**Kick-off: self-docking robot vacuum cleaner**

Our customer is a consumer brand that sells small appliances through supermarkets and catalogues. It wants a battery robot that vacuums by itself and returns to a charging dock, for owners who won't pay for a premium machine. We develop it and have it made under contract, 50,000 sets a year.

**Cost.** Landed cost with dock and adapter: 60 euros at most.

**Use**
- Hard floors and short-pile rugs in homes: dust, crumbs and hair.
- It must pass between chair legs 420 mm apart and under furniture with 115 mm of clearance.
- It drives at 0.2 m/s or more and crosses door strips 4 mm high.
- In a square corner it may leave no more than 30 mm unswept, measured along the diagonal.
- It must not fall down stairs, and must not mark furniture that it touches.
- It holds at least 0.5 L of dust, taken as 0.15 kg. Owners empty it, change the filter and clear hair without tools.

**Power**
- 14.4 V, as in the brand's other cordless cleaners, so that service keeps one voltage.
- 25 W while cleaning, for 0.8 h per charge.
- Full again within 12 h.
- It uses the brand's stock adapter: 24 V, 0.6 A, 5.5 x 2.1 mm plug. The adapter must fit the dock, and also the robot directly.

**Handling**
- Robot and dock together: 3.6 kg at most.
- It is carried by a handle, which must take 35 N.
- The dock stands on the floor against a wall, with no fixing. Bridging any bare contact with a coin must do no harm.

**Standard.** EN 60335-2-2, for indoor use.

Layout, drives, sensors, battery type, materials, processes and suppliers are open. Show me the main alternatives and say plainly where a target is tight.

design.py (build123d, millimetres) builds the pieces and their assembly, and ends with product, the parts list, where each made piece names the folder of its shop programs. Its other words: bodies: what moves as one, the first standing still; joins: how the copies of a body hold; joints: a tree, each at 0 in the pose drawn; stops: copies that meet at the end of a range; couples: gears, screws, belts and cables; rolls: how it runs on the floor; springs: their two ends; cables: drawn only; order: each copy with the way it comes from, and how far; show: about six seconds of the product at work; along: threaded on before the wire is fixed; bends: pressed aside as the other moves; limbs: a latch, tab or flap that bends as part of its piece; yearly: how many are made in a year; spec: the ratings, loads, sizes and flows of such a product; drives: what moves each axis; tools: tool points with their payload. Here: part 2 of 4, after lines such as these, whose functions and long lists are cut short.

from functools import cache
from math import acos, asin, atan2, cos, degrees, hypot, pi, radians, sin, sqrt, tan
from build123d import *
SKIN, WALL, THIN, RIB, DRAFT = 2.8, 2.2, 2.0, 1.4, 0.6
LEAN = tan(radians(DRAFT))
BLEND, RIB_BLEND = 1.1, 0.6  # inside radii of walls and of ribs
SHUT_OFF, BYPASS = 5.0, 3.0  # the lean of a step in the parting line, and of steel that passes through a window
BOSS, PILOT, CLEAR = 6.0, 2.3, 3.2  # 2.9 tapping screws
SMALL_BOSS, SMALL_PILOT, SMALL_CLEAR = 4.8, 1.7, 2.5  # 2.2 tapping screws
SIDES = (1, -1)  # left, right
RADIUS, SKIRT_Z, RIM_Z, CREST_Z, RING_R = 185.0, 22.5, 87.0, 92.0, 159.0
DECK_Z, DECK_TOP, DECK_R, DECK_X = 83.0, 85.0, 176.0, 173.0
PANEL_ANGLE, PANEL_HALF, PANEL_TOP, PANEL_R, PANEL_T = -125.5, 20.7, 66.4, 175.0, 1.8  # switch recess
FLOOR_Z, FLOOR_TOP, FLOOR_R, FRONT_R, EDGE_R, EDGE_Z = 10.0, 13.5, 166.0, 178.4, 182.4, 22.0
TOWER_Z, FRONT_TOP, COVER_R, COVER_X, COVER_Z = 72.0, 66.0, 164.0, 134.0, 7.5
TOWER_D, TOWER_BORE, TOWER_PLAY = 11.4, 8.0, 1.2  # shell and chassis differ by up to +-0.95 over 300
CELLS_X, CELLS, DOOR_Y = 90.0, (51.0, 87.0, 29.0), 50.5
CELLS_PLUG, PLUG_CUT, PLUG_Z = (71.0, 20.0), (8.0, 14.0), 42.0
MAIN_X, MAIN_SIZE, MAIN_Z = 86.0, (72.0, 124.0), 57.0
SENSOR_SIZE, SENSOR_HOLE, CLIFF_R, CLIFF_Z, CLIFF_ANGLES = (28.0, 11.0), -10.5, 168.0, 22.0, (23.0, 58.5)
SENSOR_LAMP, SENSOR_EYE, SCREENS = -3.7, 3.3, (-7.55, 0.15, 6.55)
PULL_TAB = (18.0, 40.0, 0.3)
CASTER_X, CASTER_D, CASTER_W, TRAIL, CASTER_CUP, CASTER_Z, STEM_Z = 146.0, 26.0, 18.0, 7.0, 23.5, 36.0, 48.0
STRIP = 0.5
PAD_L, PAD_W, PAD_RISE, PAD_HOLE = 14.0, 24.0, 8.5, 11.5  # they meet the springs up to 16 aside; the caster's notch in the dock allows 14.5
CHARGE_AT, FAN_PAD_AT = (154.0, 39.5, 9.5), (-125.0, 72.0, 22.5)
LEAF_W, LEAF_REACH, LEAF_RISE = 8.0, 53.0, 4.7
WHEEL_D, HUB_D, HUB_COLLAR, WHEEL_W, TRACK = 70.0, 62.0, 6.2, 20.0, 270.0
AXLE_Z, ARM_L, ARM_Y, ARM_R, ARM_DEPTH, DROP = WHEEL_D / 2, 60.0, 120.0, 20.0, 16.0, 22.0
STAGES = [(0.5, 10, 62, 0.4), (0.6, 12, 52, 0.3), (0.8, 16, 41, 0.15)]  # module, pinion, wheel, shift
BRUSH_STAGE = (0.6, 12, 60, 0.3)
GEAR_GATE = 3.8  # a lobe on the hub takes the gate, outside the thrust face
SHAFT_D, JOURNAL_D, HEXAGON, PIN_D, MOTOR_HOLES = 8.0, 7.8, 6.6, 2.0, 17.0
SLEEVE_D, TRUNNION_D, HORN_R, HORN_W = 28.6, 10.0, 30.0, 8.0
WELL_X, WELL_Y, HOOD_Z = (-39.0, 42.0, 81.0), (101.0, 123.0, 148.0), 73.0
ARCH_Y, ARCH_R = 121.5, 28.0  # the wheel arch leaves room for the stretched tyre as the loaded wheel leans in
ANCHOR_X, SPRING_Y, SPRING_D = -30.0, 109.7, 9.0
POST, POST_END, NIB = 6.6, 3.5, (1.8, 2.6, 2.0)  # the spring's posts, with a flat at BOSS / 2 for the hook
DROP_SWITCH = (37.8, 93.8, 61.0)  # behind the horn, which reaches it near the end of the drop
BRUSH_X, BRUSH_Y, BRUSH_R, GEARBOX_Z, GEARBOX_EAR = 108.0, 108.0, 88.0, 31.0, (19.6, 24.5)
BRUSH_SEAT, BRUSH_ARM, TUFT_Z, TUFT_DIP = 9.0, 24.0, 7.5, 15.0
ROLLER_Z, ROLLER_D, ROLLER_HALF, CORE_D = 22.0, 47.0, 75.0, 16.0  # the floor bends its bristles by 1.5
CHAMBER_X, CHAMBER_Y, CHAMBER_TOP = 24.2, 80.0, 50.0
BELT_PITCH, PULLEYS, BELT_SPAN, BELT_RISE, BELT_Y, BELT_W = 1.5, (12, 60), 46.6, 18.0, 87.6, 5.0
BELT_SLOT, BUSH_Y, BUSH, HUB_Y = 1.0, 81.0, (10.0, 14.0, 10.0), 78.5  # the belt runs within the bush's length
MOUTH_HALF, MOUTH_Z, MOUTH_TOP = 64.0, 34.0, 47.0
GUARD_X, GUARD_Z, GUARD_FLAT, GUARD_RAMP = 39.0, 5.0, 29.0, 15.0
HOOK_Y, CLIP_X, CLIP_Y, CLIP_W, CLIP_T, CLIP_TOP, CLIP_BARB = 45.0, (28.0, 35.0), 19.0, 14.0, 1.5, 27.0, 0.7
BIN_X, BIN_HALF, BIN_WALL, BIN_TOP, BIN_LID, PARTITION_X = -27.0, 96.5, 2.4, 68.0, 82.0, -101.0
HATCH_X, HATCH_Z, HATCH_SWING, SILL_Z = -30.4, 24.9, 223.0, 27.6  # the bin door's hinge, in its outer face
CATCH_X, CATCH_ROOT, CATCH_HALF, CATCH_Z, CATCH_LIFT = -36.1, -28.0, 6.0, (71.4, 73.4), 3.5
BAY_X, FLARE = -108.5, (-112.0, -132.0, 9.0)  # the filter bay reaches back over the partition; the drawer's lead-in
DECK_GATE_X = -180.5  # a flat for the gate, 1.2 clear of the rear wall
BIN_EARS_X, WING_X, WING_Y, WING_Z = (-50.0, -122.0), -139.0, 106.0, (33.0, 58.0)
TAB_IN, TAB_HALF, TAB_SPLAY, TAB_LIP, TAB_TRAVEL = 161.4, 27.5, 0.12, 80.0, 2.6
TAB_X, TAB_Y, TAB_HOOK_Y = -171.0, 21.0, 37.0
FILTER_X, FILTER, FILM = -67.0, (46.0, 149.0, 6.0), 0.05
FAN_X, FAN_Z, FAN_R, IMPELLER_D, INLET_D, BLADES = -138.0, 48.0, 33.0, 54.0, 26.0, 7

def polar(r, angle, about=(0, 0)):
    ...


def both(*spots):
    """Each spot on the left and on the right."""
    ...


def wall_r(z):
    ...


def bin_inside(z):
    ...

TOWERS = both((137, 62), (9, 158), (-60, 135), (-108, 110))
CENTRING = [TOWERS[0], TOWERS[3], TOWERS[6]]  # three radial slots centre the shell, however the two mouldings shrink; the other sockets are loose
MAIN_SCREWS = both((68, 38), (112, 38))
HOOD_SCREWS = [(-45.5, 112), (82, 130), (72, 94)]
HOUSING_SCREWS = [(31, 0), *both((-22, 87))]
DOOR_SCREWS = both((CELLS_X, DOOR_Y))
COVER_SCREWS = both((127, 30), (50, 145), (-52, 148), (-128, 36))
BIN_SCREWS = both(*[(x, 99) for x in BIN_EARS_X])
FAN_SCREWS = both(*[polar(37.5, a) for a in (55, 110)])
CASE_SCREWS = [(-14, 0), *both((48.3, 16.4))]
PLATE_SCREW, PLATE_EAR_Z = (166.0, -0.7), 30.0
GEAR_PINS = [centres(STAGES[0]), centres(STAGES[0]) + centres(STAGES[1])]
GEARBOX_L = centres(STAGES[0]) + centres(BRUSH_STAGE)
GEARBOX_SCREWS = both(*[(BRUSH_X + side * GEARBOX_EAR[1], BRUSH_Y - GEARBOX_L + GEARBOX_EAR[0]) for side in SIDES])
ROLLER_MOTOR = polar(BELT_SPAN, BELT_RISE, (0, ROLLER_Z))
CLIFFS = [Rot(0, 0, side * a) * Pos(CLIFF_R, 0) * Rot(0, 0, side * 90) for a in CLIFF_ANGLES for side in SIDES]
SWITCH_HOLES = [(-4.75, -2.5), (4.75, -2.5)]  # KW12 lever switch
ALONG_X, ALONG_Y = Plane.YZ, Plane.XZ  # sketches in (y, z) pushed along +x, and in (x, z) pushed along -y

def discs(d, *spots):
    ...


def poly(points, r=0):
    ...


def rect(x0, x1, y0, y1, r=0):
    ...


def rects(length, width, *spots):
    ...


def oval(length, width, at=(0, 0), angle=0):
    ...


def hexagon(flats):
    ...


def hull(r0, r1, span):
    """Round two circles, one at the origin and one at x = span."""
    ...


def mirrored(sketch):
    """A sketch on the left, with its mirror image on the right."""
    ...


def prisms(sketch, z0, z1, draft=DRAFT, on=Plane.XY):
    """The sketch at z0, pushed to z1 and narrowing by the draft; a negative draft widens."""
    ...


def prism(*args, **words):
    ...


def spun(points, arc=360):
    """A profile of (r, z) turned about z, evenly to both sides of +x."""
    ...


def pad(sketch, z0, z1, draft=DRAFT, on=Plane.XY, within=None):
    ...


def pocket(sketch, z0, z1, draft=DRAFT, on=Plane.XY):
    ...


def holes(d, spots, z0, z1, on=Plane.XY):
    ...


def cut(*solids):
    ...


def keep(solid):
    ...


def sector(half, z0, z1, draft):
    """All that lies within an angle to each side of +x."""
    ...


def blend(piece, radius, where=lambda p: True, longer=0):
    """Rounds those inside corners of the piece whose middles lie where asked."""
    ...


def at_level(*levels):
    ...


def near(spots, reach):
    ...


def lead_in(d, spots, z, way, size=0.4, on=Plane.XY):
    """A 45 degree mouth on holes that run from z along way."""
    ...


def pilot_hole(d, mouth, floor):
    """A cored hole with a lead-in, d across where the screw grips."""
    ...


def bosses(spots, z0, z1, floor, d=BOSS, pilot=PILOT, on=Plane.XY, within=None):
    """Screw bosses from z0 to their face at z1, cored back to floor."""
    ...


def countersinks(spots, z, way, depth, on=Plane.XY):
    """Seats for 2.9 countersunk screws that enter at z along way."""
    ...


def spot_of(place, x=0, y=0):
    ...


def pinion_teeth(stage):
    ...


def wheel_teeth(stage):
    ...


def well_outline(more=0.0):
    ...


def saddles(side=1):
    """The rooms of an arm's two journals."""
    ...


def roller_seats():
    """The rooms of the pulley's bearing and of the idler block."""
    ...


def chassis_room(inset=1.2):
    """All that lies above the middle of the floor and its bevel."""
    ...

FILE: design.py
def cells_outline(more):
    return rect(CELLS_X - CELLS[0] / 2 - more, CELLS_X + CELLS[0] / 2 + more, -CELLS[1] / 2 - more, CELLS[1] / 2 + more, 0.4 + more)


def pad_window(x, y):
    return rects(PAD_L + 0.4, PAD_W + 0.4, *both((x, y)))


def plate_rooms():
    return prisms(pad_window(*CHARGE_AT[:2]), FLOOR_Z, FLOOR_TOP + 3.5, -DRAFT)


LEAF_TAILS = both((FAN_PAD_AT[0] + LEAF_REACH, FAN_PAD_AT[1]))
EAR_Z, CELLS_TOP = ROLLER_Z + THIN, FLOOR_Z + CELLS[2] + 0.3
FRONT_FOOT = EDGE_Z - 1.2 - (EDGE_R - FRONT_R) * (EDGE_Z - 1.2 - FLOOR_Z) / (EDGE_R - FLOOR_R)  # where the front wall meets the bevel


def front_cutback():
    """All that the front wall leaves free behind the bumper; its ends lean, as the mould's halves shut off there."""
    return spun([(FRONT_R, FLOOR_Z), (FRONT_R, FRONT_FOOT), (FRONT_R - 0.1, 26), (190, 26), (190, FLOOR_Z)], 220) & front_sector()


def front_sector():
    return sector(100, FLOOR_Z, 26, -SHUT_OFF)


def radial_slots(width, length, spots):
    return Sketch([oval(length, width, (x, y), degrees(atan2(y, x))) for x, y in spots])


def make_chassis():
    room, roof, foot, low = chassis_room(), CELLS_TOP, FRONT_FOOT, FLOOR_TOP - 1
    chamber = lambda more: rect(-CHAMBER_X - more, CHAMBER_X + more, -CHAMBER_Y - more, CHAMBER_Y + more)
    with BuildPart() as chassis:
        add(spun([(0, FLOOR_Z), (FLOOR_R, FLOOR_Z), (EDGE_R, EDGE_Z - 1.2), (EDGE_R, EDGE_Z), (EDGE_R - 3.4, EDGE_Z), (FLOOR_R - 0.9, FLOOR_TOP), (0, FLOOR_TOP)]))
        # the front wall behind the bumper, raised at the bumper's ends
        cut(front_cutback())
        rim = lambda top, arc: spun([(FRONT_R, foot), (FRONT_R - (top - foot) * LEAN, top), (FRONT_R - 3 + (top - foot) * LEAN, top), (FRONT_R - 3, foot)], arc)
        add(rim(FRONT_TOP, 180))
        add((rim(DECK_Z - 1, 220) & prism(rect(-28, 22, -200, 200), foot, DECK_Z)).solids())
        blend(chassis, BLEND, longer=10)
        # wheel wells, the drawer's guides, the roller's collar, battery well, caster cup and screw towers
        pad(mirrored(well_outline(THIN)), AXLE_Z, low, -DRAFT)
        guide = [(WELL_X[0] - 6, BIN_HALF + 0.3), (FLARE[0], BIN_HALF + 0.3), (FLARE[1], BIN_HALF + FLARE[2])]
        pad(mirrored(poly([*[(x, y + 2.8) for x, y in guide], *guide[::-1]])), low, 55, within=room)
        pad(chamber(WALL), ROLLER_Z, low, -DRAFT)
        pad(cells_outline(0.4 + WALL), roof + WALL, low, -DRAFT)
        pad(Rot(0, 0, 180) * discs(2 * (CASTER_CUP + WALL), (-CASTER_X, 0)), low, CASTER_Z + WALL, within=room)
        pad(discs(TOWER_D, *TOWERS), low, TOWER_Z + 1.5)
        blend(chassis, 0.9, at_level(FLOOR_TOP))
        # rails and ribs, ties to the rear towers, the drawer's stops and the pulley's thrust rib
        pad(mirrored(rect(-164, BIN_X - 2, 57, 58.8)) + rect(-164, BIN_X - 2, -0.9, 0.9), SKIRT_Z - 0.05, low, -DRAFT, within=room)
        pad(rects(1.8, 116, *[(x, 0) for x in (-44, -80, -118, -151)]) + rects(107, 1.8, *both((-97.5, 24))), SKIRT_Z - 1, low, -DRAFT)
        pad(rects(1.8, 40, *both((-82, 119))) + rects(1.8, 31, *both((-60, 114.5))) + rects(21, 1.8, *both((-92.5, 110))), 30, low, -DRAFT, within=room)
        pad(mirrored(rect(BIN_X + 0.13, BIN_X + 7, BIN_HALF - WALL, BIN_HALF)), 29, low, -DRAFT)
        pad(rect(-7, 7, BELT_Y + 6.8, BELT_Y + 8.8), ROLLER_Z + 5, low, -DRAFT)
        blend(chassis, RIB_BLEND, lambda p: p.X < BIN_X - 1 and hypot(p.X, p.Y) < FRONT_R - 4 and p.Z < 30 and not at_level(SKIRT_Z - 1)(p))
        # ribs that back the switch plate against a plug
        pad(Rot(0, 0, PANEL_ANGLE) * rects(12, 1.8, *both((PANEL_R - 8.2, 19))), 58, low, -DRAFT, within=room)
        # cliff chimneys, the turret for the battery's socket, and the caster's bearing
        pad(Sketch([p * rect(SCREENS[0] - 1, SCREENS[2] + 0.8, -4.7, 4.7) for p in CLIFFS]), CLIFF_Z, FLOOR_Z, -DRAFT, within=room)
        blend(chassis, RIB_BLEND, near([spot_of(p) for p in CLIFFS], 10))
        pad(rects(16, 22, CELLS_PLUG), PLUG_Z + WALL, roof + 1, -DRAFT)
        pad(discs(8.5, (CASTER_X, 0)), CASTER_Z + 1, STEM_Z)
        # wells, cup, chimneys and towers are open downward
        pocket(mirrored(well_outline()), AXLE_Z, FLOOR_Z)
        pocket(cells_outline(0.7), FLOOR_Z, roof)
        pocket(discs(2 * CASTER_CUP, (CASTER_X, 0)), FLOOR_Z, CASTER_Z)
        blend(chassis, 0.9, at_level((AXLE_Z + FLOOR_Z) / 2, roof, CASTER_Z, CASTER_Z + WALL))
        pocket(rects(12, 18, CELLS_PLUG), roof - 1, PLUG_Z)
        pocket(rects(*PLUG_CUT, CELLS_PLUG), PLUG_Z, PLUG_Z + WALL, 0)
        pocket(discs(4.4, (CASTER_X, 0)), CASTER_Z, STEM_Z)
        pocket(Sketch([p * rect(a + 0.6, b - 0.6, -3.3, 3.3) for p in CLIFFS for a, b in zip(SCREENS, SCREENS[1:])]), FLOOR_Z, CLIFF_Z)
        pocket(discs(TOWER_BORE, *TOWERS), FLOOR_Z, TOWER_Z - THIN)
        socket, loose = BOSS + 0.3, [spot for spot in TOWERS if spot not in CENTRING]
        pocket(radial_slots(3.4, 2.9 + TOWER_PLAY, TOWERS), TOWER_Z - THIN, TOWER_Z, 0)  # ISO 273 medium across
        pocket(radial_slots(socket, BOSS + TOWER_PLAY, CENTRING) + discs(BOSS + TOWER_PLAY, *loose), TOWER_Z, TOWER_Z + 1.5, 0)
        pocket(radial_slots(socket, BOSS + TOWER_PLAY, CENTRING), TOWER_Z + 1.1, TOWER_Z + 1.5, -45)
        # screw bosses
        bosses(both(*HOOD_SCREWS), low, AXLE_Z, FLOOR_TOP)
        bosses(GEARBOX_SCREWS, low, GEARBOX_Z - THIN, FLOOR_TOP)
        bosses(HOUSING_SCREWS, low, ROLLER_Z, FLOOR_TOP)
        bosses(MAIN_SCREWS, roof + 1, MAIN_Z, roof + WALL)
        for spots, top in ((COVER_SCREWS, 20.5), (DOOR_SCREWS, 23.5)):
            pad(discs(BOSS, *spots), top, low, -DRAFT)
            cut(*[Pos(*spot) * pilot_hole(PILOT, FLOOR_Z, top - 1.5) for spot in spots])
        blend(chassis, RIB_BLEND, near(both(*HOOD_SCREWS) + GEARBOX_SCREWS + HOUSING_SCREWS + MAIN_SCREWS + COVER_SCREWS + DOOR_SCREWS, BOSS / 2 + 0.5), longer=15)
        bosses([spot_of(Rot(0, 0, PANEL_ANGLE), *PLATE_SCREW)], low, PLATE_EAR_Z, FLOOR_TOP + 2, within=room)
        bosses([spot_of(p, SENSOR_HOLE) for p in CLIFFS], low, CLIFF_Z, CLIFF_Z - 7, SMALL_BOSS, SMALL_PILOT, within=room)
        bosses(both((CHARGE_AT[0] - PAD_HOLE, CHARGE_AT[1])), low, CHARGE_AT[2] + PAD_RISE, low - 1.1, SMALL_BOSS, SMALL_PILOT)
        bosses(LEAF_TAILS, low, FAN_PAD_AT[2] - LEAF_RISE, low - 1.3, SMALL_BOSS, SMALL_PILOT)
        # low stiffeners, and cheeks that keep the contact springs from turning
        pad(rects(RIB, 194, (-60, 0), (-100, 0), (-140, 0)) + rects(34, RIB, (46, -30), (46, -66), (136, 100), (136, -100)) + rect(33, 63, -RIB / 2, RIB / 2), 16.5, low, -DRAFT, within=room)
        pad(rects(7, RIB, *[(x - 3, y + side * (LEAF_W + RIB + 0.3) / 2) for x, y in LEAF_TAILS for side in SIDES]), FAN_PAD_AT[2] - 3.2, low, -DRAFT)
        # the roller's chamber and seats, the belt's slot, the arms' saddles, and openings in the floor
        pocket(chamber(0), ROLLER_Z, FLOOR_Z)
        pocket(rect(-17, 23, CHAMBER_Y + WALL + 0.4, BELT_Y + 6.5), FLOOR_Z, FLOOR_TOP + 1, 0)
        cut(*roller_seats(), *saddles(1), *saddles(-1), *plate_rooms())
        pocket(mirrored(rect(-GUARD_X - 0.2, -GUARD_X + 7, HOOK_Y - CLIP_W / 2 - 0.3, HOOK_Y + CLIP_W / 2 + 0.3)
                        + rect(CLIP_X[0] - 0.3, CLIP_X[1] + 0.3, CLIP_Y - CLIP_W / 2 - 0.3, CLIP_Y + CLIP_W / 2 + 0.3)), FLOOR_Z, FLOOR_TOP, 0)  # for the guard's hooks and clips
        holes(13.4, both((BRUSH_X, BRUSH_Y)), FLOOR_Z, FLOOR_TOP)
    return chassis.part


def door_outline(more=0.0):
    return cells_outline(3.5 + more) + oval(2 * (DOOR_Y + more) + 11, 11 + 2 * more, (CELLS_X, 0), 90)


def make_bottom_cover():
    edge, fingers = GUARD_X + 0.5, oval(30, CLIP_W + 4, (GUARD_X, CLIP_Y))
    windows = rect(-edge, edge, -90.5, 101) + rect(CELLS_X, 200, -CASTER_CUP, CASTER_CUP) + mirrored(rect(-36, WELL_X[1], 90, 147) + rect(0, 60, WELL_Y[0] - 2, WELL_Y[1])) + mirrored(fingers)
    with BuildPart() as cover:
        pad(discs(2 * COVER_R) & rect(-200, COVER_X, -200, 200), FLOOR_Z, COVER_Z, 35)
        pocket(windows + door_outline(0.4) + discs(2 * BRUSH_ARM + 10, *both((BRUSH_X, BRUSH_Y))), FLOOR_Z, COVER_Z, 0)
        countersinks(COVER_SCREWS, COVER_Z, 1, FLOOR_Z - COVER_Z)
    return cover.part


def make_battery_door():
    with BuildPart() as door:
        pad(door_outline(), FLOOR_Z, COVER_Z, 2)
        pocket(rects(PULL_TAB[0] + 2, PULL_TAB[1] + 2, (CELLS_X, PULL_TAB[1] / 2 - 5)), FLOOR_Z, FLOOR_Z - 0.7, 0)  # for the pack's pull tab
        countersinks(DOOR_SCREWS, COVER_Z, 1, FLOOR_Z - COVER_Z)
    return door.part


def make_brush_housing():
    def hood(more):
        x, top = CHAMBER_X + more, CHAMBER_TOP + more
        with BuildSketch() as side:
            add(rect(-40, x, ROLLER_Z - 1, top))
            fillet(side.vertices().group_by(Axis.Y)[-1].sort_by(Axis.X)[-1], 18 + more)
        plan = prism(rect(-x, x, -CHAMBER_Y - more, CHAMBER_Y + more), ROLLER_Z, top)
        return plan & prism(side.sketch, -100, 100, 0, ALONG_Y)

    x, z = ROLLER_MOTOR
    with BuildPart() as housing:
        add(hood(WALL))
        plate = poly([(5, ROLLER_Z), (x + 15, ROLLER_Z), (x + 14.7, z + 8), (x + 8, z + 14.8), (5, z + 14.8)])  # for the motor, with a flat seat
        add(prism(plate, -CHAMBER_Y + 1, -CHAMBER_Y - 3, 0, ALONG_Y) & prism(rect(0, 70, CHAMBER_Y - 0.2, CHAMBER_Y + WALL + 0.15), ROLLER_Z, z + 16))
        pad(discs(ROLLER_MOTOR_SIZE[0] - 1, (x, z)), -CHAMBER_Y + 0.3, -CHAMBER_Y - 1, 0, ALONG_Y)
        ears = oval(16, 8, (HOUSING_SCREWS[0][0] - 4, 0)) + Sketch([oval(16, 8, (u, v * (1 - 4 / abs(v))), 90) for u, v in HOUSING_SCREWS[1:]])
        pad(ears, ROLLER_Z, EAR_Z, 0)
        pad(discs(BUSH[1] + 2 * WALL, (0, ROLLER_Z)), -CHAMBER_Y + 0.5, -BUSH_Y - BUSH[2] + 0.4, 0, ALONG_Y)  # the pulley's bearing
        cut(hood(0))
        blend(housing, BLEND, lambda p: abs(p.X) < CHAMBER_X and abs(p.Y) < CHAMBER_Y and p.Z > ROLLER_Z + 1)
        cut(roller_seats()[1], bush_seat())
        pocket(rects(2 * CHAMBER_X, 2 * CHAMBER_Y), ROLLER_Z, FLOOR_Z, -DRAFT)
        holes(CLEAR, HOUSING_SCREWS, ROLLER_Z, EAR_Z)
        cut(*housing_openings())
    return housing.part


def bush_seat():
    """The bush is pressed in up to a lip, which keeps dust off it."""
    r, end = BUSH[1] / 2 - 0.03, BUSH_Y + BUSH[2] - 0.4
    bore = spun([(0, CHAMBER_Y - 1), (r - 1.5, CHAMBER_Y - 1), (r - 1.5, BUSH_Y), (r, BUSH_Y), (r, end - 0.4), (r + 0.4, end), (r + 4, end), (r + 4, 140), (0, 140)])
    return Pos(0, 0, ROLLER_Z) * Rot(-90, 0, 0) * bore


def housing_openings():
    """The air's outlet, and the slots in which the motor slides to tighten the belt."""
    x, z = ROLLER_MOTOR
    outlet = prism(rect(-MOUTH_HALF, MOUTH_HALF, MOUTH_Z, MOUTH_TOP, 2), -CHAMBER_X + 1, -80, 0, ALONG_X)
    slots = Sketch([oval(d + 2 * BELT_SLOT, d, (x, z + rise)) for d, rise in ((10.2, 0), (CLEAR, -8), (CLEAR, 8))])
    return [outlet, *prisms(slots, -CHAMBER_Y + 1, -CHAMBER_Y - 3, 0, ALONG_Y)]


SEAL_BASE, SEAL_LIP, SEAL_FLARE, SEAL_H = 1.0, 0.8, 3.0, 4.8


def seal_outline(more):
    return rect(-MOUTH_HALF - more, MOUTH_HALF + more, (MOUTH_Z - MOUTH_TOP) / 2 - more, (MOUTH_TOP - MOUTH_Z) / 2 + more, 2 + more)


def make_gasket():
    """A flared lip of 40 Shore A, which the bin door bends by 0.6 with about 1.5 N, and the suction presses home."""
    heel, slope = 2.5, degrees(atan2(SEAL_FLARE, SEAL_H))
    thick = SEAL_LIP / cos(radians(slope)) + 0.05
    with BuildPart() as gasket:
        pad(seal_outline(heel), 0, SEAL_H, -slope)
        pocket(seal_outline(heel - thick + SEAL_BASE * SEAL_FLARE / SEAL_H), SEAL_BASE, SEAL_H, -slope)
        pocket(seal_outline(0), 0, SEAL_BASE, 0)
    return gasket.part


SCRAPER_ANGLE, SCRAPER_T = 40.0, 1.5
SCRAPER_R = ROLLER_D / 2 + SCRAPER_T + 0.2


def on_scraper(along, inward=0.0):
    """A point of (x, z) on the ramp behind the roller, measured up from where it is nearest to the axis."""
    x, z = polar(SCRAPER_R - inward, 270 - SCRAPER_ANGLE, (0, ROLLER_Z))
    return polar(along, 180 - SCRAPER_ANGLE, (x, z))


def guard_mouth():
    section = poly([on_scraper(-2), on_scraper(14), (22.5, on_scraper(14)[1]), (17, on_scraper(-2)[1])])
    return prism(section, -CHAMBER_Y, CHAMBER_Y, 0, ALONG_Y) & prism(rects(80, 2 * CHAMBER_Y - 5), 0, 15, -DRAFT)


def over_ramps(lift=0.0):
    """All that lies above the guard's sole and the two ramps that lead a threshold under it."""
    low, high = GUARD_Z + lift, GUARD_Z + lift + 20 * tan(radians(GUARD_RAMP))
    half = [(GUARD_FLAT, low), (GUARD_FLAT + 20, high), (GUARD_FLAT + 20, 20)]
    return prism(poly([*half, *[(-x, z) for x, z in half[::-1]]]), -120, 120, 0, ALONG_Y)


def guard_catches(side):
    """A hook behind and a U-shaped clip in front, each as its whole outline and the room under it."""
    ledge, (root, leg), t = FLOOR_TOP + 0.1, CLIP_X, CLIP_T
    foot = rects(2.6 + THIN, CLIP_W, (-GUARD_X - 0.3, side * HOOK_Y))
    hook = prism(foot, FLOOR_Z, ledge + THIN)
    toe = prism(rects(10, 200, (-GUARD_X - 5, 0)), FLOOR_Z, ledge, -DRAFT) & prism(foot, ledge, FLOOR_Z, -BYPASS)
    bend, barb = (root + 2.7, CLIP_TOP - 2.5), leg + 0.3 + CLIP_BARB
    outline = discs(5, bend) + poly([(root, FLOOR_Z), (barb + 0.25, FLOOR_Z), (barb, ledge + 0.5), (leg - 0.7, ledge + 5), (bend[0] + 2.5, bend[1]), (bend[0] - 2.5, bend[1])])
    gap = discs(5 - 2 * t, bend) + poly([(root + t, FLOOR_Z), (leg - t, FLOOR_Z), (leg - t - 0.05, ledge), (bend[0] + 2.5 - t, bend[1]), (bend[0] - 2.5 + t, bend[1])])
    width = prism(rects(100, CLIP_W, (0, side * CLIP_Y)), FLOOR_Z, CLIP_TOP + 1, BYPASS)
    across = lambda sketch: prism(sketch, -60, 60, 0, ALONG_Y) & width
    under_barb = across(outline & poly([(leg, FLOOR_Z), (leg + 3, FLOOR_Z), (leg + 3, ledge), (leg + 0.04, ledge)]))
    return [hook, across(outline)], [toe, across(gap), under_barb]


def clip_slots():
    root = CLIP_X[0] + CLIP_T
    ahead = prism(rect(root, 60, -60, 60), FLOOR_Z, GUARD_Z, -DRAFT)
    return [slot & ahead for slot in prisms(rects(20, CLIP_W + 2.4, *both((root + 10, CLIP_Y))), FLOOR_Z, GUARD_Z, -BYPASS)]


def make_brush_guard():
    """Two fingers pull its clips back, and it swings down off its hooks."""
    root, leg = CLIP_X
    with BuildPart() as guard:
        pad(rect(-GUARD_X, GUARD_X, -90, 100, 7), FLOOR_Z, GUARD_Z, 18, within=over_ramps())
        hollow = rect(-35, -27.4, -84, 92) + rect(23.5, 35, -84, 92) + rect(-28, 24, CHAMBER_Y + WALL + 0.4, BELT_Y + 6.5)
        cut(prism(hollow, FLOOR_Z, GUARD_Z) & over_ramps(1.7))
        pocket(rects(11, 5, *[(x, -CHAMBER_Y - 3) for x in (-15, 14)]), FLOOR_Z, GUARD_Z + THIN, 0)
        cut(guard_mouth())
        pad(rects(CLIP_T + 1, CLIP_W, *both((root + CLIP_T / 2 + 0.5, CLIP_Y))), FLOOR_Z, GUARD_Z + 1, -DRAFT)
        cut(*clip_slots())
        pad(rects(CLIP_T, CLIP_W, *both((leg - CLIP_T / 2, CLIP_Y))), FLOOR_Z, FLOOR_Z - 3)
        for side in SIDES:
            outlines, rooms = guard_catches(side)
            add(outlines)
            cut(*rooms)
    return guard.part


def make_scraper():
    with BuildPart() as scraper:
        pad(rects(13.5, 2 * CHAMBER_Y - 6), 0, SCRAPER_T, 0)
    return scraper.part


def make_roller_tube():
    with BuildPart() as tube:
        pad(discs(CORE_D) - discs(CORE_D - 4), -ROLLER_HALF, ROLLER_HALF, 0)
    return tube.part


def roller_cap(stub, taper=DRAFT, shoulder=5.5):
    """A plug for the tube, a disc that keeps hair off the bearing, and a stub."""
    with BuildPart() as cap:
        add(spun([(0, 0), (4.2, 0), (4.3, -7), (5.5, -7), (5.85, -6.4), (5.92, 0), (13, 0), (13, 1.8), (5.6, 1.8), (shoulder, 3.2), (0, 3.2)]))
        pad(stub, 3.2, 8, taper)
        chamfer(cap.edges().group_by(Axis.Z)[-1], 0.5)
        pocket(discs(2.6), 0, 6)
    return cap.part


def make_drive_cap():
    """Its square is tapered, so that the roller tilts by 10 degrees and comes out from below."""
    return roller_cap(rect(-2.5, 2.5, -2.5, 2.5, 1), 5, 3.7)


def make_idler_cap():
    return roller_cap(discs(6))


def make_idler_block():
    """Its own y is up; its flange lies inside the collar."""
    with BuildPart() as block:
        pad(rect(-7, 7, FLOOR_Z - ROLLER_Z, 7, 1), 0, 3.9, 0)
        pad(rect(-10, 10, FLOOR_Z - ROLLER_Z, 4, 1.5), 0, 1.3, 0)
        holes(6.2, [(0, 0)], 0, 3.9)
        lead_in(6.2, [(0, 0)], 0, 1)
    return block.part


def pulley_r(count):
    return count * BELT_PITCH / 2 / pi - 0.25


def pulley_teeth(count):
    """A wheel with the round grooves of a 1.5GT belt."""
    r = pulley_r(count)
    return discs(2 * r) - discs(1.0, *[polar(r - 0.1, 360 * k / count) for k in range(count)])


PULLEY_WEB = BUSH_Y + BUSH[2] + 0.2 - HUB_Y


def make_roller_pulley():
    """Its own z runs outboard from the hub's end; the rim reaches back over the bearing."""
    r, hub, land = pulley_r(PULLEYS[1]), BUSH[0] / 2 - 0.1, 7.6  # the belt runs over the middle of the land
    with BuildPart() as pulley:
        add(spun([(0, 0), (hub - 0.25, 0), (hub, PULLEY_WEB - land), (hub, PULLEY_WEB), (r + 1, PULLEY_WEB), (r + 1, PULLEY_WEB + 1.8), (0, PULLEY_WEB + 1.8)]))
        pad(pulley_teeth(PULLEYS[1]) - discs(2 * r - 5), PULLEY_WEB, BELT_Y - HUB_Y - BELT_W / 2 - 0.6, 0)
        blend(pulley, 0.9, lambda p: hub + 1 < hypot(p.X, p.Y) < r - 2)
        blend(pulley, 0.5, lambda p: hypot(p.X, p.Y) < hub + 1)  # within the bush's chamfer
        pad(discs(4), PULLEY_WEB + 1.8, BELT_Y + 6.5 - HUB_Y, 2)
        pocket(rects(5.25, 5.25), 0, PULLEY_WEB)
        blend(pulley, 0.5, lambda p: hypot(p.X, p.Y) < hub - 1 and p.Z < PULLEY_WEB + 1)
        pocket(rects(5.9, 5.9), 0, 0.9, 25)
    return pulley.part


def caster_eye():
    """A keyhole: the axle snaps out through its throat, so that the roller can be cleared of hair."""
    x, z = -TRAIL, CASTER_D / 2
    throat = [(1.18, z), (1.18, z - 2.2), (2.4, z - 6)]
    return discs(2.96, (x, z)) + poly([*[(x - u, v) for u, v in throat], *[(x + u, v) for u, v in throat[::-1]]]) + oval(10, 1.2, (x, z + 4), 90)


def make_caster_fork():
    top = CASTER_D + 1.5
    with BuildPart() as fork:
        pad(discs(2 * CASTER_CUP - 4), top, top + WALL, 0)
        profile = poly([(-TRAIL - 4.5, CASTER_D / 2), (-TRAIL + 4.2, CASTER_D / 2 - 1.6), (10, top), (-15, top)]) + discs(9, (-TRAIL, CASTER_D / 2))
        for side in SIDES:
            add(prism(profile, -side * 8, -side * 14, 0, ALONG_Y) & prism(rects(50, 2.8, (0, side * (CASTER_W / 2 + 1.55))), top, 5))
        pocket(caster_eye(), -15, 15, 0, ALONG_Y)
        pad(discs(8.5), top + WALL, CASTER_Z)
        holes(3.94, [(0, 0)], CASTER_Z, top)
        lead_in(3.94, [(0, 0)], CASTER_Z, -1)
    return fork.part


def make_caster_roller():
    r, half = CASTER_D / 2, CASTER_W / 2
    with BuildPart() as roller:
        with BuildSketch(Plane.XZ):
            with BuildLine():
                ThreePointArc((r - 2.2, -half), (r, 0), (r - 2.2, half))
                Polyline((r - 2.2, half), (r - 3.8, half), (r - 4, 1), (3.7, 1), (3.5, half), (1.7, half), (1.6, 0), (1.7, -half), (3.5, -half), (3.7, -1), (r - 4, -1), (r - 3.8, -half), (r - 2.2, -half))
            make_face()
        revolve(axis=Axis.Z)
    return roller.part


STEM = [(0, -19.8), (1.7, -19.8), (2, -19.2), (2, -0.2), (2.2, 0), (3.5, 0), (3.5, 1.2), (3.1, 1.6), (0, 1.6)]


def make_caster_stem():
    with BuildPart() as stem:  # knurled where the fork grips it
        add(spun(STEM))
    return stem.part


# Wheel arms and gears

def motor_holes(z0, z1):
    pocket(discs(6.6) + discs(CLEAR, *both((0, MOTOR_HOLES / 2))), z0, z1, 0)


def arm_outline(inset=0.0):
    return hull(ARM_R - inset, ARM_R - inset, ARM_L)


def make_arm_case():
    with BuildPart() as case:
        pad(arm_outline(), ARM_DEPTH - 1.5, -THIN, 0.8)
        pad(arm_outline(1.05), ARM_DEPTH - 1.5, ARM_DEPTH, 3)  # dust lip
        pocket(arm_outline(THIN), ARM_DEPTH, 0, 0.8)
        pad(discs(15, (ARM_L, 0)), 0, 4.8)
        blend(case, THIN / 2, at_level(0))
        blend(case, 0.3, at_level(ARM_DEPTH - 1.5))  # all that the cover's lip leaves room for
        pad(discs(SLEEVE_D + 3) - discs(24.6), -THIN, -THIN - 0.7, 0)
        pad(discs(SLEEVE_D) - discs(24.6), -THIN, -11)
        blend(case, RIB_BLEND, at_level(-THIN))
        pad(rects(SMALL_BOSS - 0.4, 2.2, *both((CASE_SCREWS[1][0], ARM_R - THIN - 0.3))), ARM_DEPTH - 0.1, 0, -DRAFT)
        bosses(CASE_SCREWS, 0, ARM_DEPTH, 0.5, SMALL_BOSS, SMALL_PILOT)
        pad(discs(5, (GEAR_PINS[0], 0)), 0, 0.8, 0)
        pad(discs(4.4, (GEAR_PINS[1], 0)), 0, 5)
        pocket(discs(PIN_D + 0.14, *[(u, 0) for u in GEAR_PINS]), 5, -1)
        cut(Pos(ARM_L, 0) * spun([(0, -THIN), (5.44, -THIN), (5.495, 4), (5.9, 4.8), (0, 4.8)]))  # the bush's seat and its lead-in
        motor_holes(-THIN, 0)
    return case.part


def under_nib(spot, tip, through):
    """The room of a spring's hook, down to the window that the nib is moulded through."""
    reach, wide, thick = NIB
    under = tip + (thick if through > tip else -thick)
    pin = prism(Pos(*spot) * rect(-BOSS / 2 - reach, 0, -wide / 2, wide / 2), under, through, -BYPASS)
    return pin & prism(Pos(*spot) * rect(-10, -BOSS / 2, -5, 5), under, through, -DRAFT)


def spring_post(spot, foot, tip, through):
    """A hollow post whose nib keeps the hook on."""
    reach, wide, thick = NIB
    pad(discs(POST, spot), tip, foot, -DRAFT)
    pad(Pos(*spot) * rect(-BOSS / 2 - reach, -BOSS / 2 + 1, -wide / 2, wide / 2), tip + (thick if through > tip else -thick), tip)
    cut(under_nib(spot, tip, through))
    pocket(discs(3, spot), tip, foot)


def horn_post(side):
    return (0, -side * HORN_R), ARM_DEPTH - 1, ARM_Y - SPRING_Y - POST_END, ARM_DEPTH + THIN


def arm_cover(side):
    top = ARM_DEPTH + THIN
    bar = oval(HORN_R + HORN_W, HORN_W, (0, -side * HORN_R / 2), 90)
    with BuildPart() as cover:
        pad(arm_outline() + bar, ARM_DEPTH, top, 1)
        pad(arm_outline() - arm_outline(0.95), ARM_DEPTH, ARM_DEPTH - 1.4, 1)
        pad(bar - arm_outline(0.5), ARM_DEPTH, ARM_DEPTH - 1, 1)
        spring_post(*horn_post(side))
        pad(discs(TRUNNION_D + 4) - discs(6), top, top + 0.7, 0)
        pad(discs(TRUNNION_D) - discs(6), top, top + 4.5)
        pad(discs(4.6, (GEAR_PINS[0], 0)), ARM_DEPTH, 9.7)
        pad(discs(5, (GEAR_PINS[1], 0)) + discs(12, (ARM_L, 0)), ARM_DEPTH, ARM_DEPTH - 0.4, 0)
        holes(PIN_D + 0.02, [(u, 0) for u in GEAR_PINS], 9.7, ARM_DEPTH + 1)
        holes(SHAFT_D, [(ARM_L, 0)], ARM_DEPTH - 1, top)
        lead_in(SHAFT_D, [(ARM_L, 0)], ARM_DEPTH - 0.4, 1)
        countersunk = spun([(0, top), (2.2, top), (2.19, top - 0.1), (SMALL_CLEAR / 2 + 0.02, top - 1.05), (SMALL_CLEAR / 2, ARM_DEPTH), (0, ARM_DEPTH)])
        cut(*[Pos(*spot) * countersunk for spot in CASE_SCREWS])
    return cover.part


def make_left_arm_cover():
    return arm_cover(1)


def make_right_arm_cover():
    return arm_cover(-1)


PINION_L, PINION_BORE = 5.0, 2.03


def make_pinion():
    """A slip fit, bonded with retaining compound: no pressing force passes through the motor."""
    with BuildPart() as pinion:
        pad(pinion_teeth(STAGES[0]), 0, PINION_L, 0)
        holes(PINION_BORE, [(0, 0)], 0, PINION_L)
        lead_in(PINION_BORE, [(0, 0)], 0, 1)
    return pinion.part


def compound_gear(before, after, z0, z1, z2):
    """The wheel of one stage under the pinion of the next."""
    with BuildPart() as gear:
        pad(wheel_teeth(before), z0, z1, 0)
        pad(pinion_teeth(after), z1, z2, 0)
        pocket(discs(before[0] * (before[2] - 3) - 3.6) - discs(6) - discs(2.4, (GEAR_GATE, 0)), z0, z1 - THIN, 0)
        holes(PIN_D + 0.12, [(0, 0)], z0, z2)
    return gear.part


def make_first_gear():
    return compound_gear(STAGES[0], STAGES[1], 1.0, 4.5, 9.5)


def make_second_gear():
    return compound_gear(STAGES[1], STAGES[2], 5.2, 9.2, ARM_DEPTH - 0.6)


def output_gear(stage, face, collar, stub, journal, end, pilot=10):
    """A wheel moulded with its shaft: stub, collars, journal and hexagon end at the given heights."""
    way = 1 if end > stub else -1
    with BuildPart() as gear:
        pad(wheel_teeth(stage), *face, 0)
        pocket(discs(stage[0] * (stage[2] - 3) - 4.4) - discs(9), face[0], face[1] - way * WALL, 0)
        for z in collar:
            pad(discs(10.4), face[1] - way * 1, z)
        r, land = JOURNAL_D / 2, collar[1] + way * 3
        add(spun([(0, stub), (r, stub), (r, land), (r - abs(journal - land) * LEAN, journal), (0, journal)]))
        pad(hexagon(HEXAGON), journal, end)
        pocket(discs(4.4), stub, end - way * (pilot + 1.5))
        cut(pilot_hole(PILOT, end, end - way * pilot))
    return gear.part


AXLE_FACE, BRUSH_FACE = (15.3, 9.9), (5.2, 9.2)

def make_axle_gear():
    """The wheel's screw runs through the hexagon's shoulder into the bush, as a steel core."""
    return output_gear(STAGES[2], AXLE_FACE, (15.4, 6.2), ARM_DEPTH + THIN, -2.3, -14, 18)


def make_brush_gear():
    return output_gear(BRUSH_STAGE, BRUSH_FACE, (0.2, 9.8), -THIN, GEARBOX_Z - FLOOR_TOP + 0.2, GEARBOX_Z - BRUSH_SEAT)


def make_wheel_hub():
    """Its own z points inboard from the middle of the tread."""
    r, half, end = HUB_D / 2, WHEEL_W / 2, TRACK / 2 - ARM_Y - 2.3
    with BuildPart() as hub:
        add(spun([(0, -1), (r - 2.1, -1), (r - 2, -half), (r - 0.6, -half), (r - 0.1, 0.5 - half), (r, -1.6), (r - 0.8, -0.9), (r - 0.8, 0.9), (r, 1.6), (r - 0.1, half - 0.5), (r - 0.6, half), (r - 2, half), (r - 2.1, 1), (6.1, 1), (5.9, end), (0, end)]))
        spokes = Sketch([Rot(0, 0, 60 * k) * rect(5, r - 1.2, -RIB / 2, RIB / 2) for k in range(6)])
        pad(spokes, 0, half - 2)
        pad(spokes, 0, 2 - half)
        pad(discs(2 * HUB_COLLAR), 0, -half)  # a collar round the screw, which takes the gate
        pocket(discs(2 * (HUB_COLLAR - THIN)), -half, -1)
        blend(hub, THIN / 2, lambda p: hypot(p.X, p.Y) < r - 1.5)
        pocket(hexagon(HEXAGON + 0.12), end, 1)
        pocket(discs(CLEAR + 0.15), -1, 1, 2)
    return hub.part


def make_tyre():
    blocks, r, bore, half = 20, WHEEL_D / 2, HUB_D / 2 - 0.75, WHEEL_W / 2
    with BuildPart() as tyre:  # stretched onto the hub, with its ridge in the hub's groove
        add(spun([(bore, 1.5), (bore - 0.8, 0.8), (bore - 0.8, -0.8), (bore, -1.5), (bore + 0.1, -half), (r - 0.15, -half), (r, 0), (r - 0.15, half), (bore + 0.1, half)]))
        for side in SIDES:
            grooves = [Rot(0, 0, (k + 0.25 * side) * 360 / blocks) * rect(r - 1.7, r + 2, -1.6, 1.6) for k in range(blocks)]
            pocket(Sketch(grooves), side * half, side * 0.6, 1)
    return tyre.part


ROOF_Z, SPRING_Z = AXLE_Z + ARM_R, AXLE_Z + HORN_R
ANCHOR_POST = (ANCHOR_X, SPRING_Y), ROOF_Z + WALL, SPRING_Z + POST_END, ROOF_Z
HORN_STOP = ARM_L - (HORN_W / 2 + (ARM_R + WALL) * sin(radians(DROP))) / cos(radians(DROP))


def hood_room(more):
    (rear, step, _), (_, middle, outer) = WELL_X, WELL_Y
    with BuildSketch() as side:
        add(rect(rear - more, step + more, AXLE_Z, HOOD_Z + more))
        fillet(side.vertices().group_by(Axis.Y)[-1], ARCH_R + more)
    plan = prism(well_outline(more), AXLE_Z, HOOD_Z + more)
    arch = prism(side.sketch, -ARCH_Y + more + 2, -outer - 5, 0, ALONG_Y) & prism(rect(-60, 60, ARCH_Y - more, 170), AXLE_Z, HOOD_Z + 5)
    return plan & (arch + prism(rect(-60, 100, 90, middle + more + 1), AXLE_Z, ROOF_Z + more, 0))


def shelf_outline():
    x, y, _ = DROP_SWITCH
    return rect(x - 7, x + 3, y - 9, WELL_Y[0] - 0.6)


def under_shelf():
    return prism(shelf_outline(), ROOF_Z, AXLE_Z, -BYPASS)


@cache
def hood_cores():
    """What the core carries beyond the left housing's walls; its ends lean."""
    spot, _, tip, through = ANCHOR_POST
    within = prism(well_outline(WALL + 0.8), AXLE_Z, ROOF_Z, BYPASS)
    return [*[saddle & within for saddle in saddles()], under_shelf(), under_nib(spot, tip, through)]


def make_left_wheel_housing():
    x, y, z = DROP_SWITCH
    seats = [(x + v, y + u) for u, v in SWITCH_HOLES]
    with BuildPart() as hood:
        add(hood_room(WALL))
        blend(hood, BLEND, longer=15)
        (ax, ay), (bx, by), (cx, cy) = HOOD_SCREWS
        pad(oval(16, 8, (ax + 4, ay)) + oval(18, 8, (bx - 1.3, by - 4.8), 75) + oval(16, 8, (cx, cy + 4), 90), AXLE_Z, AXLE_Z + THIN, 0)
        cut(hood_room(0))
        blend(hood, 0.8, lambda p: p.Z > AXLE_Z + THIN + 1, longer=10)  # all that the arm leaves room for
        cut(*saddles())
        holes(CLEAR, HOOD_SCREWS, AXLE_Z, AXLE_Z + THIN)
        pocket(rect(HORN_STOP, ARM_L + 5.2, WELL_Y[0] + 0.5, SPRING_Y + 7.5), ROOF_Z - 1, ROOF_Z + WALL, 0)  # its rear end stops the horn
        ribs = rect(ANCHOR_X, ANCHOR_X + 22, SPRING_Y - 0.9, SPRING_Y + 0.9) + rect(ANCHOR_X - 0.9, ANCHOR_X + 0.9, WELL_Y[0] - 1, WELL_Y[1] - 2)
        pad(ribs, ROOF_Z + 1, ROOF_Z + 4.8)  # against creep
        pad(rects(44, 1.6, *[(ANCHOR_X + 12, SPRING_Y + side * 6.5) for side in SIDES]), ROOF_Z + 1, ROOF_Z + 8)
        spring_post(*ANCHOR_POST)
        pad(shelf_outline(), ROOF_Z, ROOF_Z + WALL)  # for the drop switch
        pad(rect(0, ARM_L, WELL_Y[0] - WALL - 0.4, WELL_Y[0]), ROOF_Z, AXLE_Z, within=under_shelf())
        pad(discs(SMALL_BOSS, *seats), ROOF_Z + 1, z - 8.4)
        bosses(seats, ROOF_Z + 1, z, z - 7.2, SMALL_BOSS, SMALL_PILOT)
    return hood.part


def make_right_wheel_housing():
    with BuildPart() as hood:
        add(make_left_wheel_housing())
        mirror(about=Plane.XZ, mode=Mode.REPLACE)
    return hood.part


# Side brushes; a gearbox's own x runs from motor to brush, its z down from the lid

def gearbox_outline(inset=0.0):
    return hull(17.2 - inset, 21.6 - inset, GEARBOX_L)


def gearbox_ears():
    return oval(2 * GEARBOX_EAR[1] + 8, 8, (GEARBOX_EAR[0], 0), 90)


def make_gearbox_base():
    with BuildPart() as base:
        pad(gearbox_outline(), 0, 12)
        pad(gearbox_ears(), 0, THIN, 0)
        pocket(gearbox_outline(THIN), 0, 10)
        pad(discs(12.4, (GEARBOX_L, 0)), 12, GEARBOX_Z - FLOOR_TOP - 1.3)
        blend(base, THIN / 2, at_level(10, 12))
        pad(discs(5, (GEAR_PINS[0], 0)), 10, 9.7, 0)
        pocket(discs(SHAFT_D + 0.14, (GEARBOX_L, 0)), 10, 20)
        lead_in(SHAFT_D + 0.14, [(GEARBOX_L, 0)], 10, 1, 0.3)
        holes(PIN_D + 0.02, [(GEAR_PINS[0], 0)], 9, 11)
        holes(CLEAR, both(GEARBOX_EAR), 0, THIN)
    return base.part


def make_gearbox_lid():
    with BuildPart() as lid:
        pad(gearbox_outline() + gearbox_ears(), 0, -THIN, 0)
        pad(gearbox_outline(THIN + 0.1) - gearbox_outline(THIN + 1.1), 0, 0.8, 0)  # spigot
        pad(discs(5, (GEAR_PINS[0], 0)), 0, 0.8, 0)
        holes(PIN_D + 0.02, [(GEAR_PINS[0], 0)], -1, 1)
        holes(SHAFT_D + 0.05, [(GEARBOX_L, 0)], -THIN, 0)
        holes(CLEAR, both(GEARBOX_EAR), -THIN, 0)
        motor_holes(-THIN, 0)
    return lid.part


def make_felt_washer():
    with BuildPart() as washer:
        pad(discs(17) - discs(JOURNAL_D), 0, 1.5, 0)
    return washer.part


BRUSH_ARMS = [Rot(0, 0, 120 * k) for k in range(3)]


def tuft_root():
    return prism(rect(12, BRUSH_ARM + 2, -1.3, 1.3), TUFT_Z - 0.9, TUFT_Z + 0.9, 0)


def make_brush_hub():
    top = FLOOR_TOP - 0.2
    with BuildPart() as hub:
        add(spun([(3.3, GUARD_Z), (6, GUARD_Z), (9, TUFT_Z), (8.5, FLOOR_Z - 0.6), (6.1, FLOOR_Z - 0.4), (6, top), (0, top), (0, BRUSH_SEAT - 1.6), (3.2, BRUSH_SEAT - 1.6)]))
        for arm in BRUSH_ARMS:
            for end in (TUFT_Z - 2.1, TUFT_Z + 2.1):
                pad(arm * poly([(6, -3.2), (BRUSH_ARM, -2.6), (BRUSH_ARM, 2.6), (6, 3.2)]), TUFT_Z, end, 3)
        cut(*[arm * tuft_root() for arm in BRUSH_ARMS])
        pocket(hexagon(HEXAGON + 0.12), top, BRUSH_SEAT)
        holes(CLEAR, [(0, 0)], 0, BRUSH_SEAT)
    return hub.part


# Drawer

def bin_room(inset, z0, z1, rear=-200.0, front=BIN_X):
    """The bin's plan, widening upward."""
    grow = (z0 - SKIRT_Z) * LEAN - inset
    return prism(rect(rear, front + grow, -BIN_HALF - grow, BIN_HALF + grow), z0, z1, -DRAFT)


def inside_rear_wall():
    return spun([(0, 0), (wall_r(0) - SKIN - 0.2, 0), (wall_r(100) - SKIN - 0.2, 100), (0, 100)])


HATCH_BACK = HATCH_X - WALL


def hatch_pins(d, start):
    """The holes of the bin door's two pins."""
    return [prism(discs(d, (HATCH_X, HATCH_Z)), -side * start, -side * 140, 0, ALONG_Y) for side in SIDES]


def wing_holes():
    return prisms(discs(CLEAR, *[(side * WING_Y, z) for side in SIDES for z in WING_Z]), WING_X + 4, -220, 0, ALONG_X)


def make_bin():
    floor, (x, y, z) = SKIRT_Z + BIN_WALL, FAN_PAD_AT
    with BuildPart() as tray:
        add(bin_room(0, SKIRT_Z, BIN_TOP))
        pad(mirrored(rect(WING_X, WING_X + 2.5, BIN_HALF - 1, WING_Y + 5)), BIN_TOP, SKIRT_Z)
        cut(bin_room(BIN_WALL, floor, BIN_TOP, -210, 0))
        keep(inside_rear_wall())
        # the front is open; the door shuts on a sill, which is a ramp for the dirt
        pad(poly([(HATCH_BACK - 7, floor), (HATCH_BACK - 1, floor), (HATCH_BACK + 1, floor), (HATCH_BACK + 1, SILL_Z), (HATCH_BACK - 1, SILL_Z)]), 1 - BIN_HALF, BIN_HALF - 1, 0, ALONG_Y)
        cut(bin_room(BIN_WALL, SKIRT_Z, BIN_TOP, HATCH_BACK - 0.05, 0))
        pad(rect(PARTITION_X - 2.6, PARTITION_X, -BIN_HALF - 0.5, BIN_HALF + 0.5), floor - 1, BIN_TOP, within=bin_room(0.5, SKIRT_Z, BIN_TOP))
        blend(tray, BIN_WALL / 2, lambda p: p.X < HATCH_BACK - 10)
        pad(discs(BOSS, *BIN_SCREWS), BIN_TOP, BIN_TOP - 10)
        cut(*[Pos(*spot) * pilot_hole(PILOT, BIN_TOP, BIN_TOP - 8.6) for spot in BIN_SCREWS])
        bosses(both((x - PAD_HOLE, y)), floor - 1, z + PAD_RISE, floor - 0.4, SMALL_BOSS, SMALL_PILOT)
        pocket(pad_window(x, y), SKIRT_Z, floor, 0)
        cut(*wing_holes(), *hatch_pins(PIN_D + 0.2, BIN_HALF - 4))
    return tray.part


def under_catch():
    return prism(rect(CATCH_ROOT, CATCH_HALF + 2, BIN_TOP + THIN, CATCH_Z[0]), HATCH_X, CATCH_X, DRAFT, ALONG_X)


def make_bin_door():
    """The bin's whole front, with the mouth in it: a thumb lifts the catch, and it falls open."""
    top, half = BIN_TOP + THIN, lambda z: bin_inside(z) - 0.2
    low, high = top + 0.15, CATCH_Z[1]
    with BuildPart() as door:
        pad(poly([(-half(HATCH_Z), HATCH_Z), (half(HATCH_Z), HATCH_Z), (half(top), top), (-half(top), top)]), HATCH_X, HATCH_BACK, 0, ALONG_X)
        pad(discs(2 * WALL, (HATCH_X, HATCH_Z)), -half(HATCH_Z), half(HATCH_Z), 0, ALONG_Y)
        for side in SIDES:  # skirts, a labyrinth with the bin's sides
            edge = [(side * (half(z) - inset), z) for z, inset in ((SILL_Z + 0.5, 0), (BIN_TOP - 2, 0), (BIN_TOP - 2, RIB), (SILL_Z + 0.5, RIB))]
            pad(poly(edge[::side]), HATCH_BACK, HATCH_BACK - 4, DRAFT, ALONG_X)
        pocket(rect(-MOUTH_HALF, MOUTH_HALF, MOUTH_Z, MOUTH_TOP, 2), HATCH_X, HATCH_BACK, 0, ALONG_X)
        # the catch: a post, a spring arm along the top edge, its barb and a thumb lip
        pad(rect(CATCH_ROOT - 6, CATCH_ROOT + 1, top - 1, high - 1), HATCH_X, HATCH_BACK, 0, ALONG_X)
        arm = rect(CATCH_X + 0.1, HATCH_X + 1, CATCH_ROOT - 6, 0) + rect(CATCH_X - 3.4, HATCH_X + 1, -CATCH_HALF, CATCH_HALF)
        pad(rect(CATCH_ROOT - 6, CATCH_HALF, low, high), HATCH_X, CATCH_X - 3.4, DRAFT, ALONG_X, within=prism(arm, top, high + 1, 0))
        pad(rect(-CATCH_HALF, CATCH_HALF, CATCH_Z[0], high), HATCH_X, HATCH_X + 3, DRAFT, ALONG_X)
        pocket(poly([(CATCH_X - 0.8, low), (CATCH_X - 3.4, CATCH_Z[0] + 0.3), (CATCH_X - 3.4, low)]), -CATCH_HALF, CATCH_HALF, 0, ALONG_Y)
        cut(under_catch(), *hatch_pins(PIN_D + 0.06, BIN_HALF - 12.6))
    return door.part


def filter_bay(more):
    return rect(BAY_X - more, FILTER_X + FILTER[0] / 2 + 0.4 + more, -FILTER[1] / 2 - 0.5 - more, FILTER[1] / 2 + 0.5 + more, max(1 + more, 0.3))


def duct_outline(more):
    return rect(FAN_X, BAY_X + 0.7, -25 - more, 25 + more) + discs(50 + 2 * more, (FAN_X, 0))


BAY_TOP, BAY_Y, BARB_Z = BIN_LID - THIN, FILTER[1] / 2 + 0.5 + THIN, BIN_TOP + THIN + 2.2


def duct_room():
    """It leans, as its core passes through the filter bay's wall."""
    return prism(duct_outline(0), BIN_TOP, BAY_TOP - THIN, BYPASS)


def barb_rooms():
    """The undercuts below the two barbs on the filter bay."""
    return [prism(rect(FILTER_X - 3, FILTER_X + 3, BIN_TOP + THIN, BARB_Z + 0.15), -side * (BAY_Y - 0.5), -side * 140, 0, ALONG_Y) for side in SIDES]


def make_bin_deck():
    top, grow = BIN_TOP + THIN, (BIN_TOP - SKIRT_Z) * LEAN
    posts = both((TAB_X, TAB_Y))
    with BuildPart() as deck:
        plan = rect(DECK_GATE_X, HATCH_BACK, -BIN_HALF - grow, BIN_HALF + grow) & discs(2 * (wall_r(top) - SKIN - 0.2))
        pad(plan + discs(BOSS + 1, *BIN_SCREWS), BIN_TOP, top, 0)
        # lips locate it on the dirt chamber; the partition stands in a groove between two of them, 5 short of the duct
        inside, middle = bin_inside(BIN_TOP) - 0.2, PARTITION_X - 1.3
        lip = rect(middle + 1.05, 0, -inside, inside, BIN_WALL / 2) - rect(middle + 1.05 + RIB, 10, RIB - inside, inside - RIB) - rect(HATCH_BACK - 5, 10, -100, 100)
        pad(lip + oval(2 * inside - 0.6, RIB, (middle - 1.05 - RIB / 2, 0), 90), BIN_TOP, BIN_TOP - 2, 0)
        pad(poly([(CATCH_X + 0.15, top), (HATCH_BACK - 0.3, top), (CATCH_X + 0.8, top + 1.05), (CATCH_X + 0.15, top + 1.05)]), 1 - CATCH_HALF, CATCH_HALF - 1, 0, ALONG_Y)  # for the door's catch
        pad(filter_bay(THIN), top, BAY_TOP)
        pad(duct_outline(THIN), top, BAY_TOP)
        blend(deck, 0.8, lambda p: top - 0.1 < p.Z and p.X < CATCH_X - 1)
        barb = [(BAY_Y - 0.3, BARB_Z + 0.15), (BAY_Y + 0.9, BARB_Z + 0.15), (BAY_Y + 0.9, BARB_Z + 0.7), (BAY_Y - 0.3, BARB_Z + 3.8)]  # square underneath
        for side in SIDES:
            pad(poly([(side * y, z) for y, z in barb][::side]), FILTER_X - 3, FILTER_X + 3, 0, ALONG_X)
        cut(duct_room())
        blend(deck, THIN / 2, lambda p: at_level(BAY_TOP - THIN)(p) and p.X < BAY_X)
        room = prism(filter_bay(0), BAY_TOP, top)
        cut(room.fillet(0.4, room.edges().group_by(Axis.Z)[0]))  # all that the filter's edge leaves room for
        pocket(rects(FILTER[0] - 6, FILTER[1] - 6, (FILTER_X, 0)), BIN_TOP, top, 0)
        pad(rects(RIB, 16, *both((FILTER_X - FILTER[0] / 2 - 1, 55))), top, top + 4, 0)
        pad(discs(BOSS, *FAN_SCREWS_AT), top, BIN_LID - 1)
        cut(*[Pos(*spot) * pilot_hole(PILOT, BIN_TOP, BIN_LID - 2.5) for spot in FAN_SCREWS_AT])
        pad(discs(BOSS + 3.6, *posts), top, TAB_LIP - TAB_TRAVEL - 0.6)  # guides of the latch tab
        pad(rects(6, 1.6, *both((TAB_X - 1.5, TAB_HOOK_Y))), top, TAB_LIP - TAB_TRAVEL)  # its stops lie under its hooks, outside where a finger presses
        pocket(discs(BOSS + 0.55, *posts), TAB_LIP - TAB_TRAVEL, BIN_TOP)
        pad(discs(4, (TAB_X, 0)), top, top + 3, 3)
        holes(CLEAR, BIN_SCREWS, BIN_TOP, top)
    return deck.part


FAN_SCREWS_AT = [(FAN_X + x, y) for x, y in FAN_SCREWS]


def loop_windows():
    return [prism(rect(FILTER_X - 3.5, FILTER_X + 3.5, BARB_Z + 0.1, BARB_Z + 4), -side * (BAY_Y - 1), -side * 140, 0, ALONG_Y) for side in SIDES]


def make_filter_cover():
    """The suction draws it onto the bay's rim; two loops with lifting tabs snap over the barbs, and its ribs press the filter onto its foam edge."""
    under, seat = BAY_TOP, BIN_TOP + THIN + FILTER[2]
    with BuildPart() as cover:
        pad(filter_bay(THIN) + rects(12, 2 * BAY_Y + 2.4, (FILTER_X, 0)), BIN_LID, under, 0)
        pad(filter_bay(-0.2) - filter_bay(-1.4) - rects(300, 2 * BAY_Y - 14) + rects(1.2, 2 * BAY_Y - 8, (FILTER_X + FILTER[0] / 2 - 0.5, 0)), under, under - 1.5, 0)
        pad(rects(12, 1.1, *both((FILTER_X, BAY_Y + 0.65))), under, BIN_TOP + THIN + 0.5, 0.5)
        for side in SIDES:
            tab = [(BAY_Y + 0.6, BIN_TOP + THIN + 0.5), (BAY_Y + 6, BARB_Z - 0.9), (BAY_Y + 6, BARB_Z + 0.1), (BAY_Y + 0.6, BARB_Z + 0.1)]
            pad(poly([(side * y, z) for y, z in tab][::side]), FILTER_X - 3.5, FILTER_X + 3.5, 0, ALONG_X)
        cut(*loop_windows())
        frame = [(FILTER_X + side * (FILTER[0] / 2 - 2.2), y) for side in SIDES for y in (-42, 42)]
        pad(rects(FILTER[0] - 2, RIB, *both((FILTER_X, FILTER[1] / 2 - 1.5))) + rects(RIB, 6, *frame), under, seat)
        pad(oval(40, 28, (FILTER_X, 0), 90), under, under - 2.5, 20)
        pocket(oval(37, 25, (FILTER_X, 0), 90) - rects(2, 40, (FILTER_X, 0)), BIN_LID, under - 0.8, 3)  # finger grip
    return cover.part


FLAP_ROOT = MOUTH_TOP - MOUTH_Z + 1


def make_flap():
    with BuildPart() as flap:  # film, bonded along its upper edge; 50 Pa of the fan's 750 open it fully
        pad(rect(-MOUTH_HALF - 2, MOUTH_HALF + 2, -1.5, FLAP_ROOT + 6, 1), 0, FILM, 0)
    return flap.part


def fan_ears():
    return Sketch([Rot(0, 0, degrees(atan2(y, x))) * oval(16, 7.6, (hypot(x, y) - 4.2, 0)) for x, y in FAN_SCREWS])


def fan_outlet():
    return prism(rect(-FAN_R - 1, -FAN_R + 8, -17.4, 17.4), BIN_TOP - THIN, FAN_Z + THIN, BYPASS)


def make_fan_case():
    top = BIN_TOP - THIN
    with BuildPart() as case:
        pad(discs(2 * FAN_R), top, FAN_Z)
        pad(fan_ears(), top, top - THIN, 0)
        pocket(discs(2 * (FAN_R - 1.8)), top, FAN_Z + THIN)
        blend(case, 0.9, at_level(FAN_Z + THIN))
        pad(poly([polar(FAN_R - 1, 125), polar(IMPELLER_D / 2 + 1, 143), polar(FAN_R - 1, 143)]), FAN_Z + 1, top)  # the volute's tongue
        cut(fan_outlet())
        holes(CLEAR, FAN_SCREWS, top - THIN, top)
        motor_holes(FAN_Z, FAN_Z + THIN)
    return case.part


def make_fan_shroud():
    with BuildPart() as shroud:
        pad(discs(2 * FAN_R) + fan_ears() + rect(0, FAN_R - 0.1, -29, 29), BIN_TOP - THIN, BIN_TOP, 0)
        holes(INLET_D + 3.6, [(0, 0)], BIN_TOP - THIN, BIN_TOP)
        holes(CLEAR, FAN_SCREWS, BIN_TOP - THIN, BIN_TOP)
    return shroud.part


BLADE_TOP = 63.5


def make_impeller():
    back = FAN_Z + 5.2
    with BuildSketch() as blade:  # curved backward
        with BuildLine():
            line = [(INLET_D / 2 - 1, 0), (19.5, 28), (IMPELLER_D / 2 - 0.2, 52)]
            one = ThreePointArc(*[polar(r, a) for r, a in line])
            two = ThreePointArc(*[polar(r, a + degrees(2 / r)) for r, a in line])
            Line(one @ 0, two @ 0)
            Line(one @ 1, two @ 1)
        make_face()
    with BuildPart() as impeller:
        add(spun([(0, back - 2), (2.9, back - 2), (3, back), (IMPELLER_D / 2, back), (IMPELLER_D / 2, back + 1.5), (4, back + 1.5), (2.6, back + 7), (0, back + 8.2)]))
        pad(Sketch([Rot(0, 0, 360 * k / BLADES) * blade.sketch for k in range(BLADES)]), back + 1, BLADE_TOP + 0.9)
        cut(make_impeller_ring())  # leaves a nose on each blade, which centres the ring
        holes(1.96, [(0, 0)], back - 2, back + 6.5)  # the shaft's knurl cuts into it, and is drawn plain
    return impeller.part


def make_impeller_ring():
    r = INLET_D / 2
    with BuildPart() as ring:
        add(spun([(r + 1, BLADE_TOP), (IMPELLER_D / 2, BLADE_TOP), (IMPELLER_D / 2, BLADE_TOP + 1.5), (r + 1.3, BLADE_TOP + 1.5), (r + 1.2, BIN_TOP - 0.8), (r - 0.1, BIN_TOP - 0.8), (r, BLADE_TOP + 1)]))
    return ring.part


# Contacts and boards

def bent_strip(legs, angles, radius, width):
    """A strip that starts along +x on z = 0: straight legs between bends, which fold up if positive."""
    def side(lift):
        at, heading, edges = Vector(0, 0, lift), 0, []
        for leg, angle in zip(legs, [*angles, 0]):
            way = Vector(cos(radians(heading)), 0, sin(radians(heading)))
            edges.append(Edge.make_line(at, at + way * leg))
            if angle:
                r = radius + (STRIP - lift if angle > 0 else lift)
                edges.append(Edge.make_tangent_arc(at + way * leg, way, at + way * leg + way.rotate(Axis.Y, -angle / 2) * 2 * r * sin(radians(abs(angle) / 2))))
            at, heading = edges[-1] @ 1, heading + angle
        return edges

    low, high = side(0), side(STRIP)
    face = Face(Wire([*low, Edge.make_line(low[-1] @ 1, high[-1] @ 1), *high, Edge.make_line(high[0] @ 0, low[0] @ 0)]))
    return Pos(0, -width / 2) * Solid.extrude(face, (0, width, 0))


TAIL = 3.5  # from a contact's end to its screw
PAD_BEND, PAD_ANGLES = 0.5, (-90, 90, 90)
PAD_LEGS = (TAIL + PAD_HOLE - PAD_L / 2 - PAD_BEND, PAD_RISE - 2 * PAD_BEND - STRIP, PAD_L - 2 * (PAD_BEND + STRIP), 2.0)
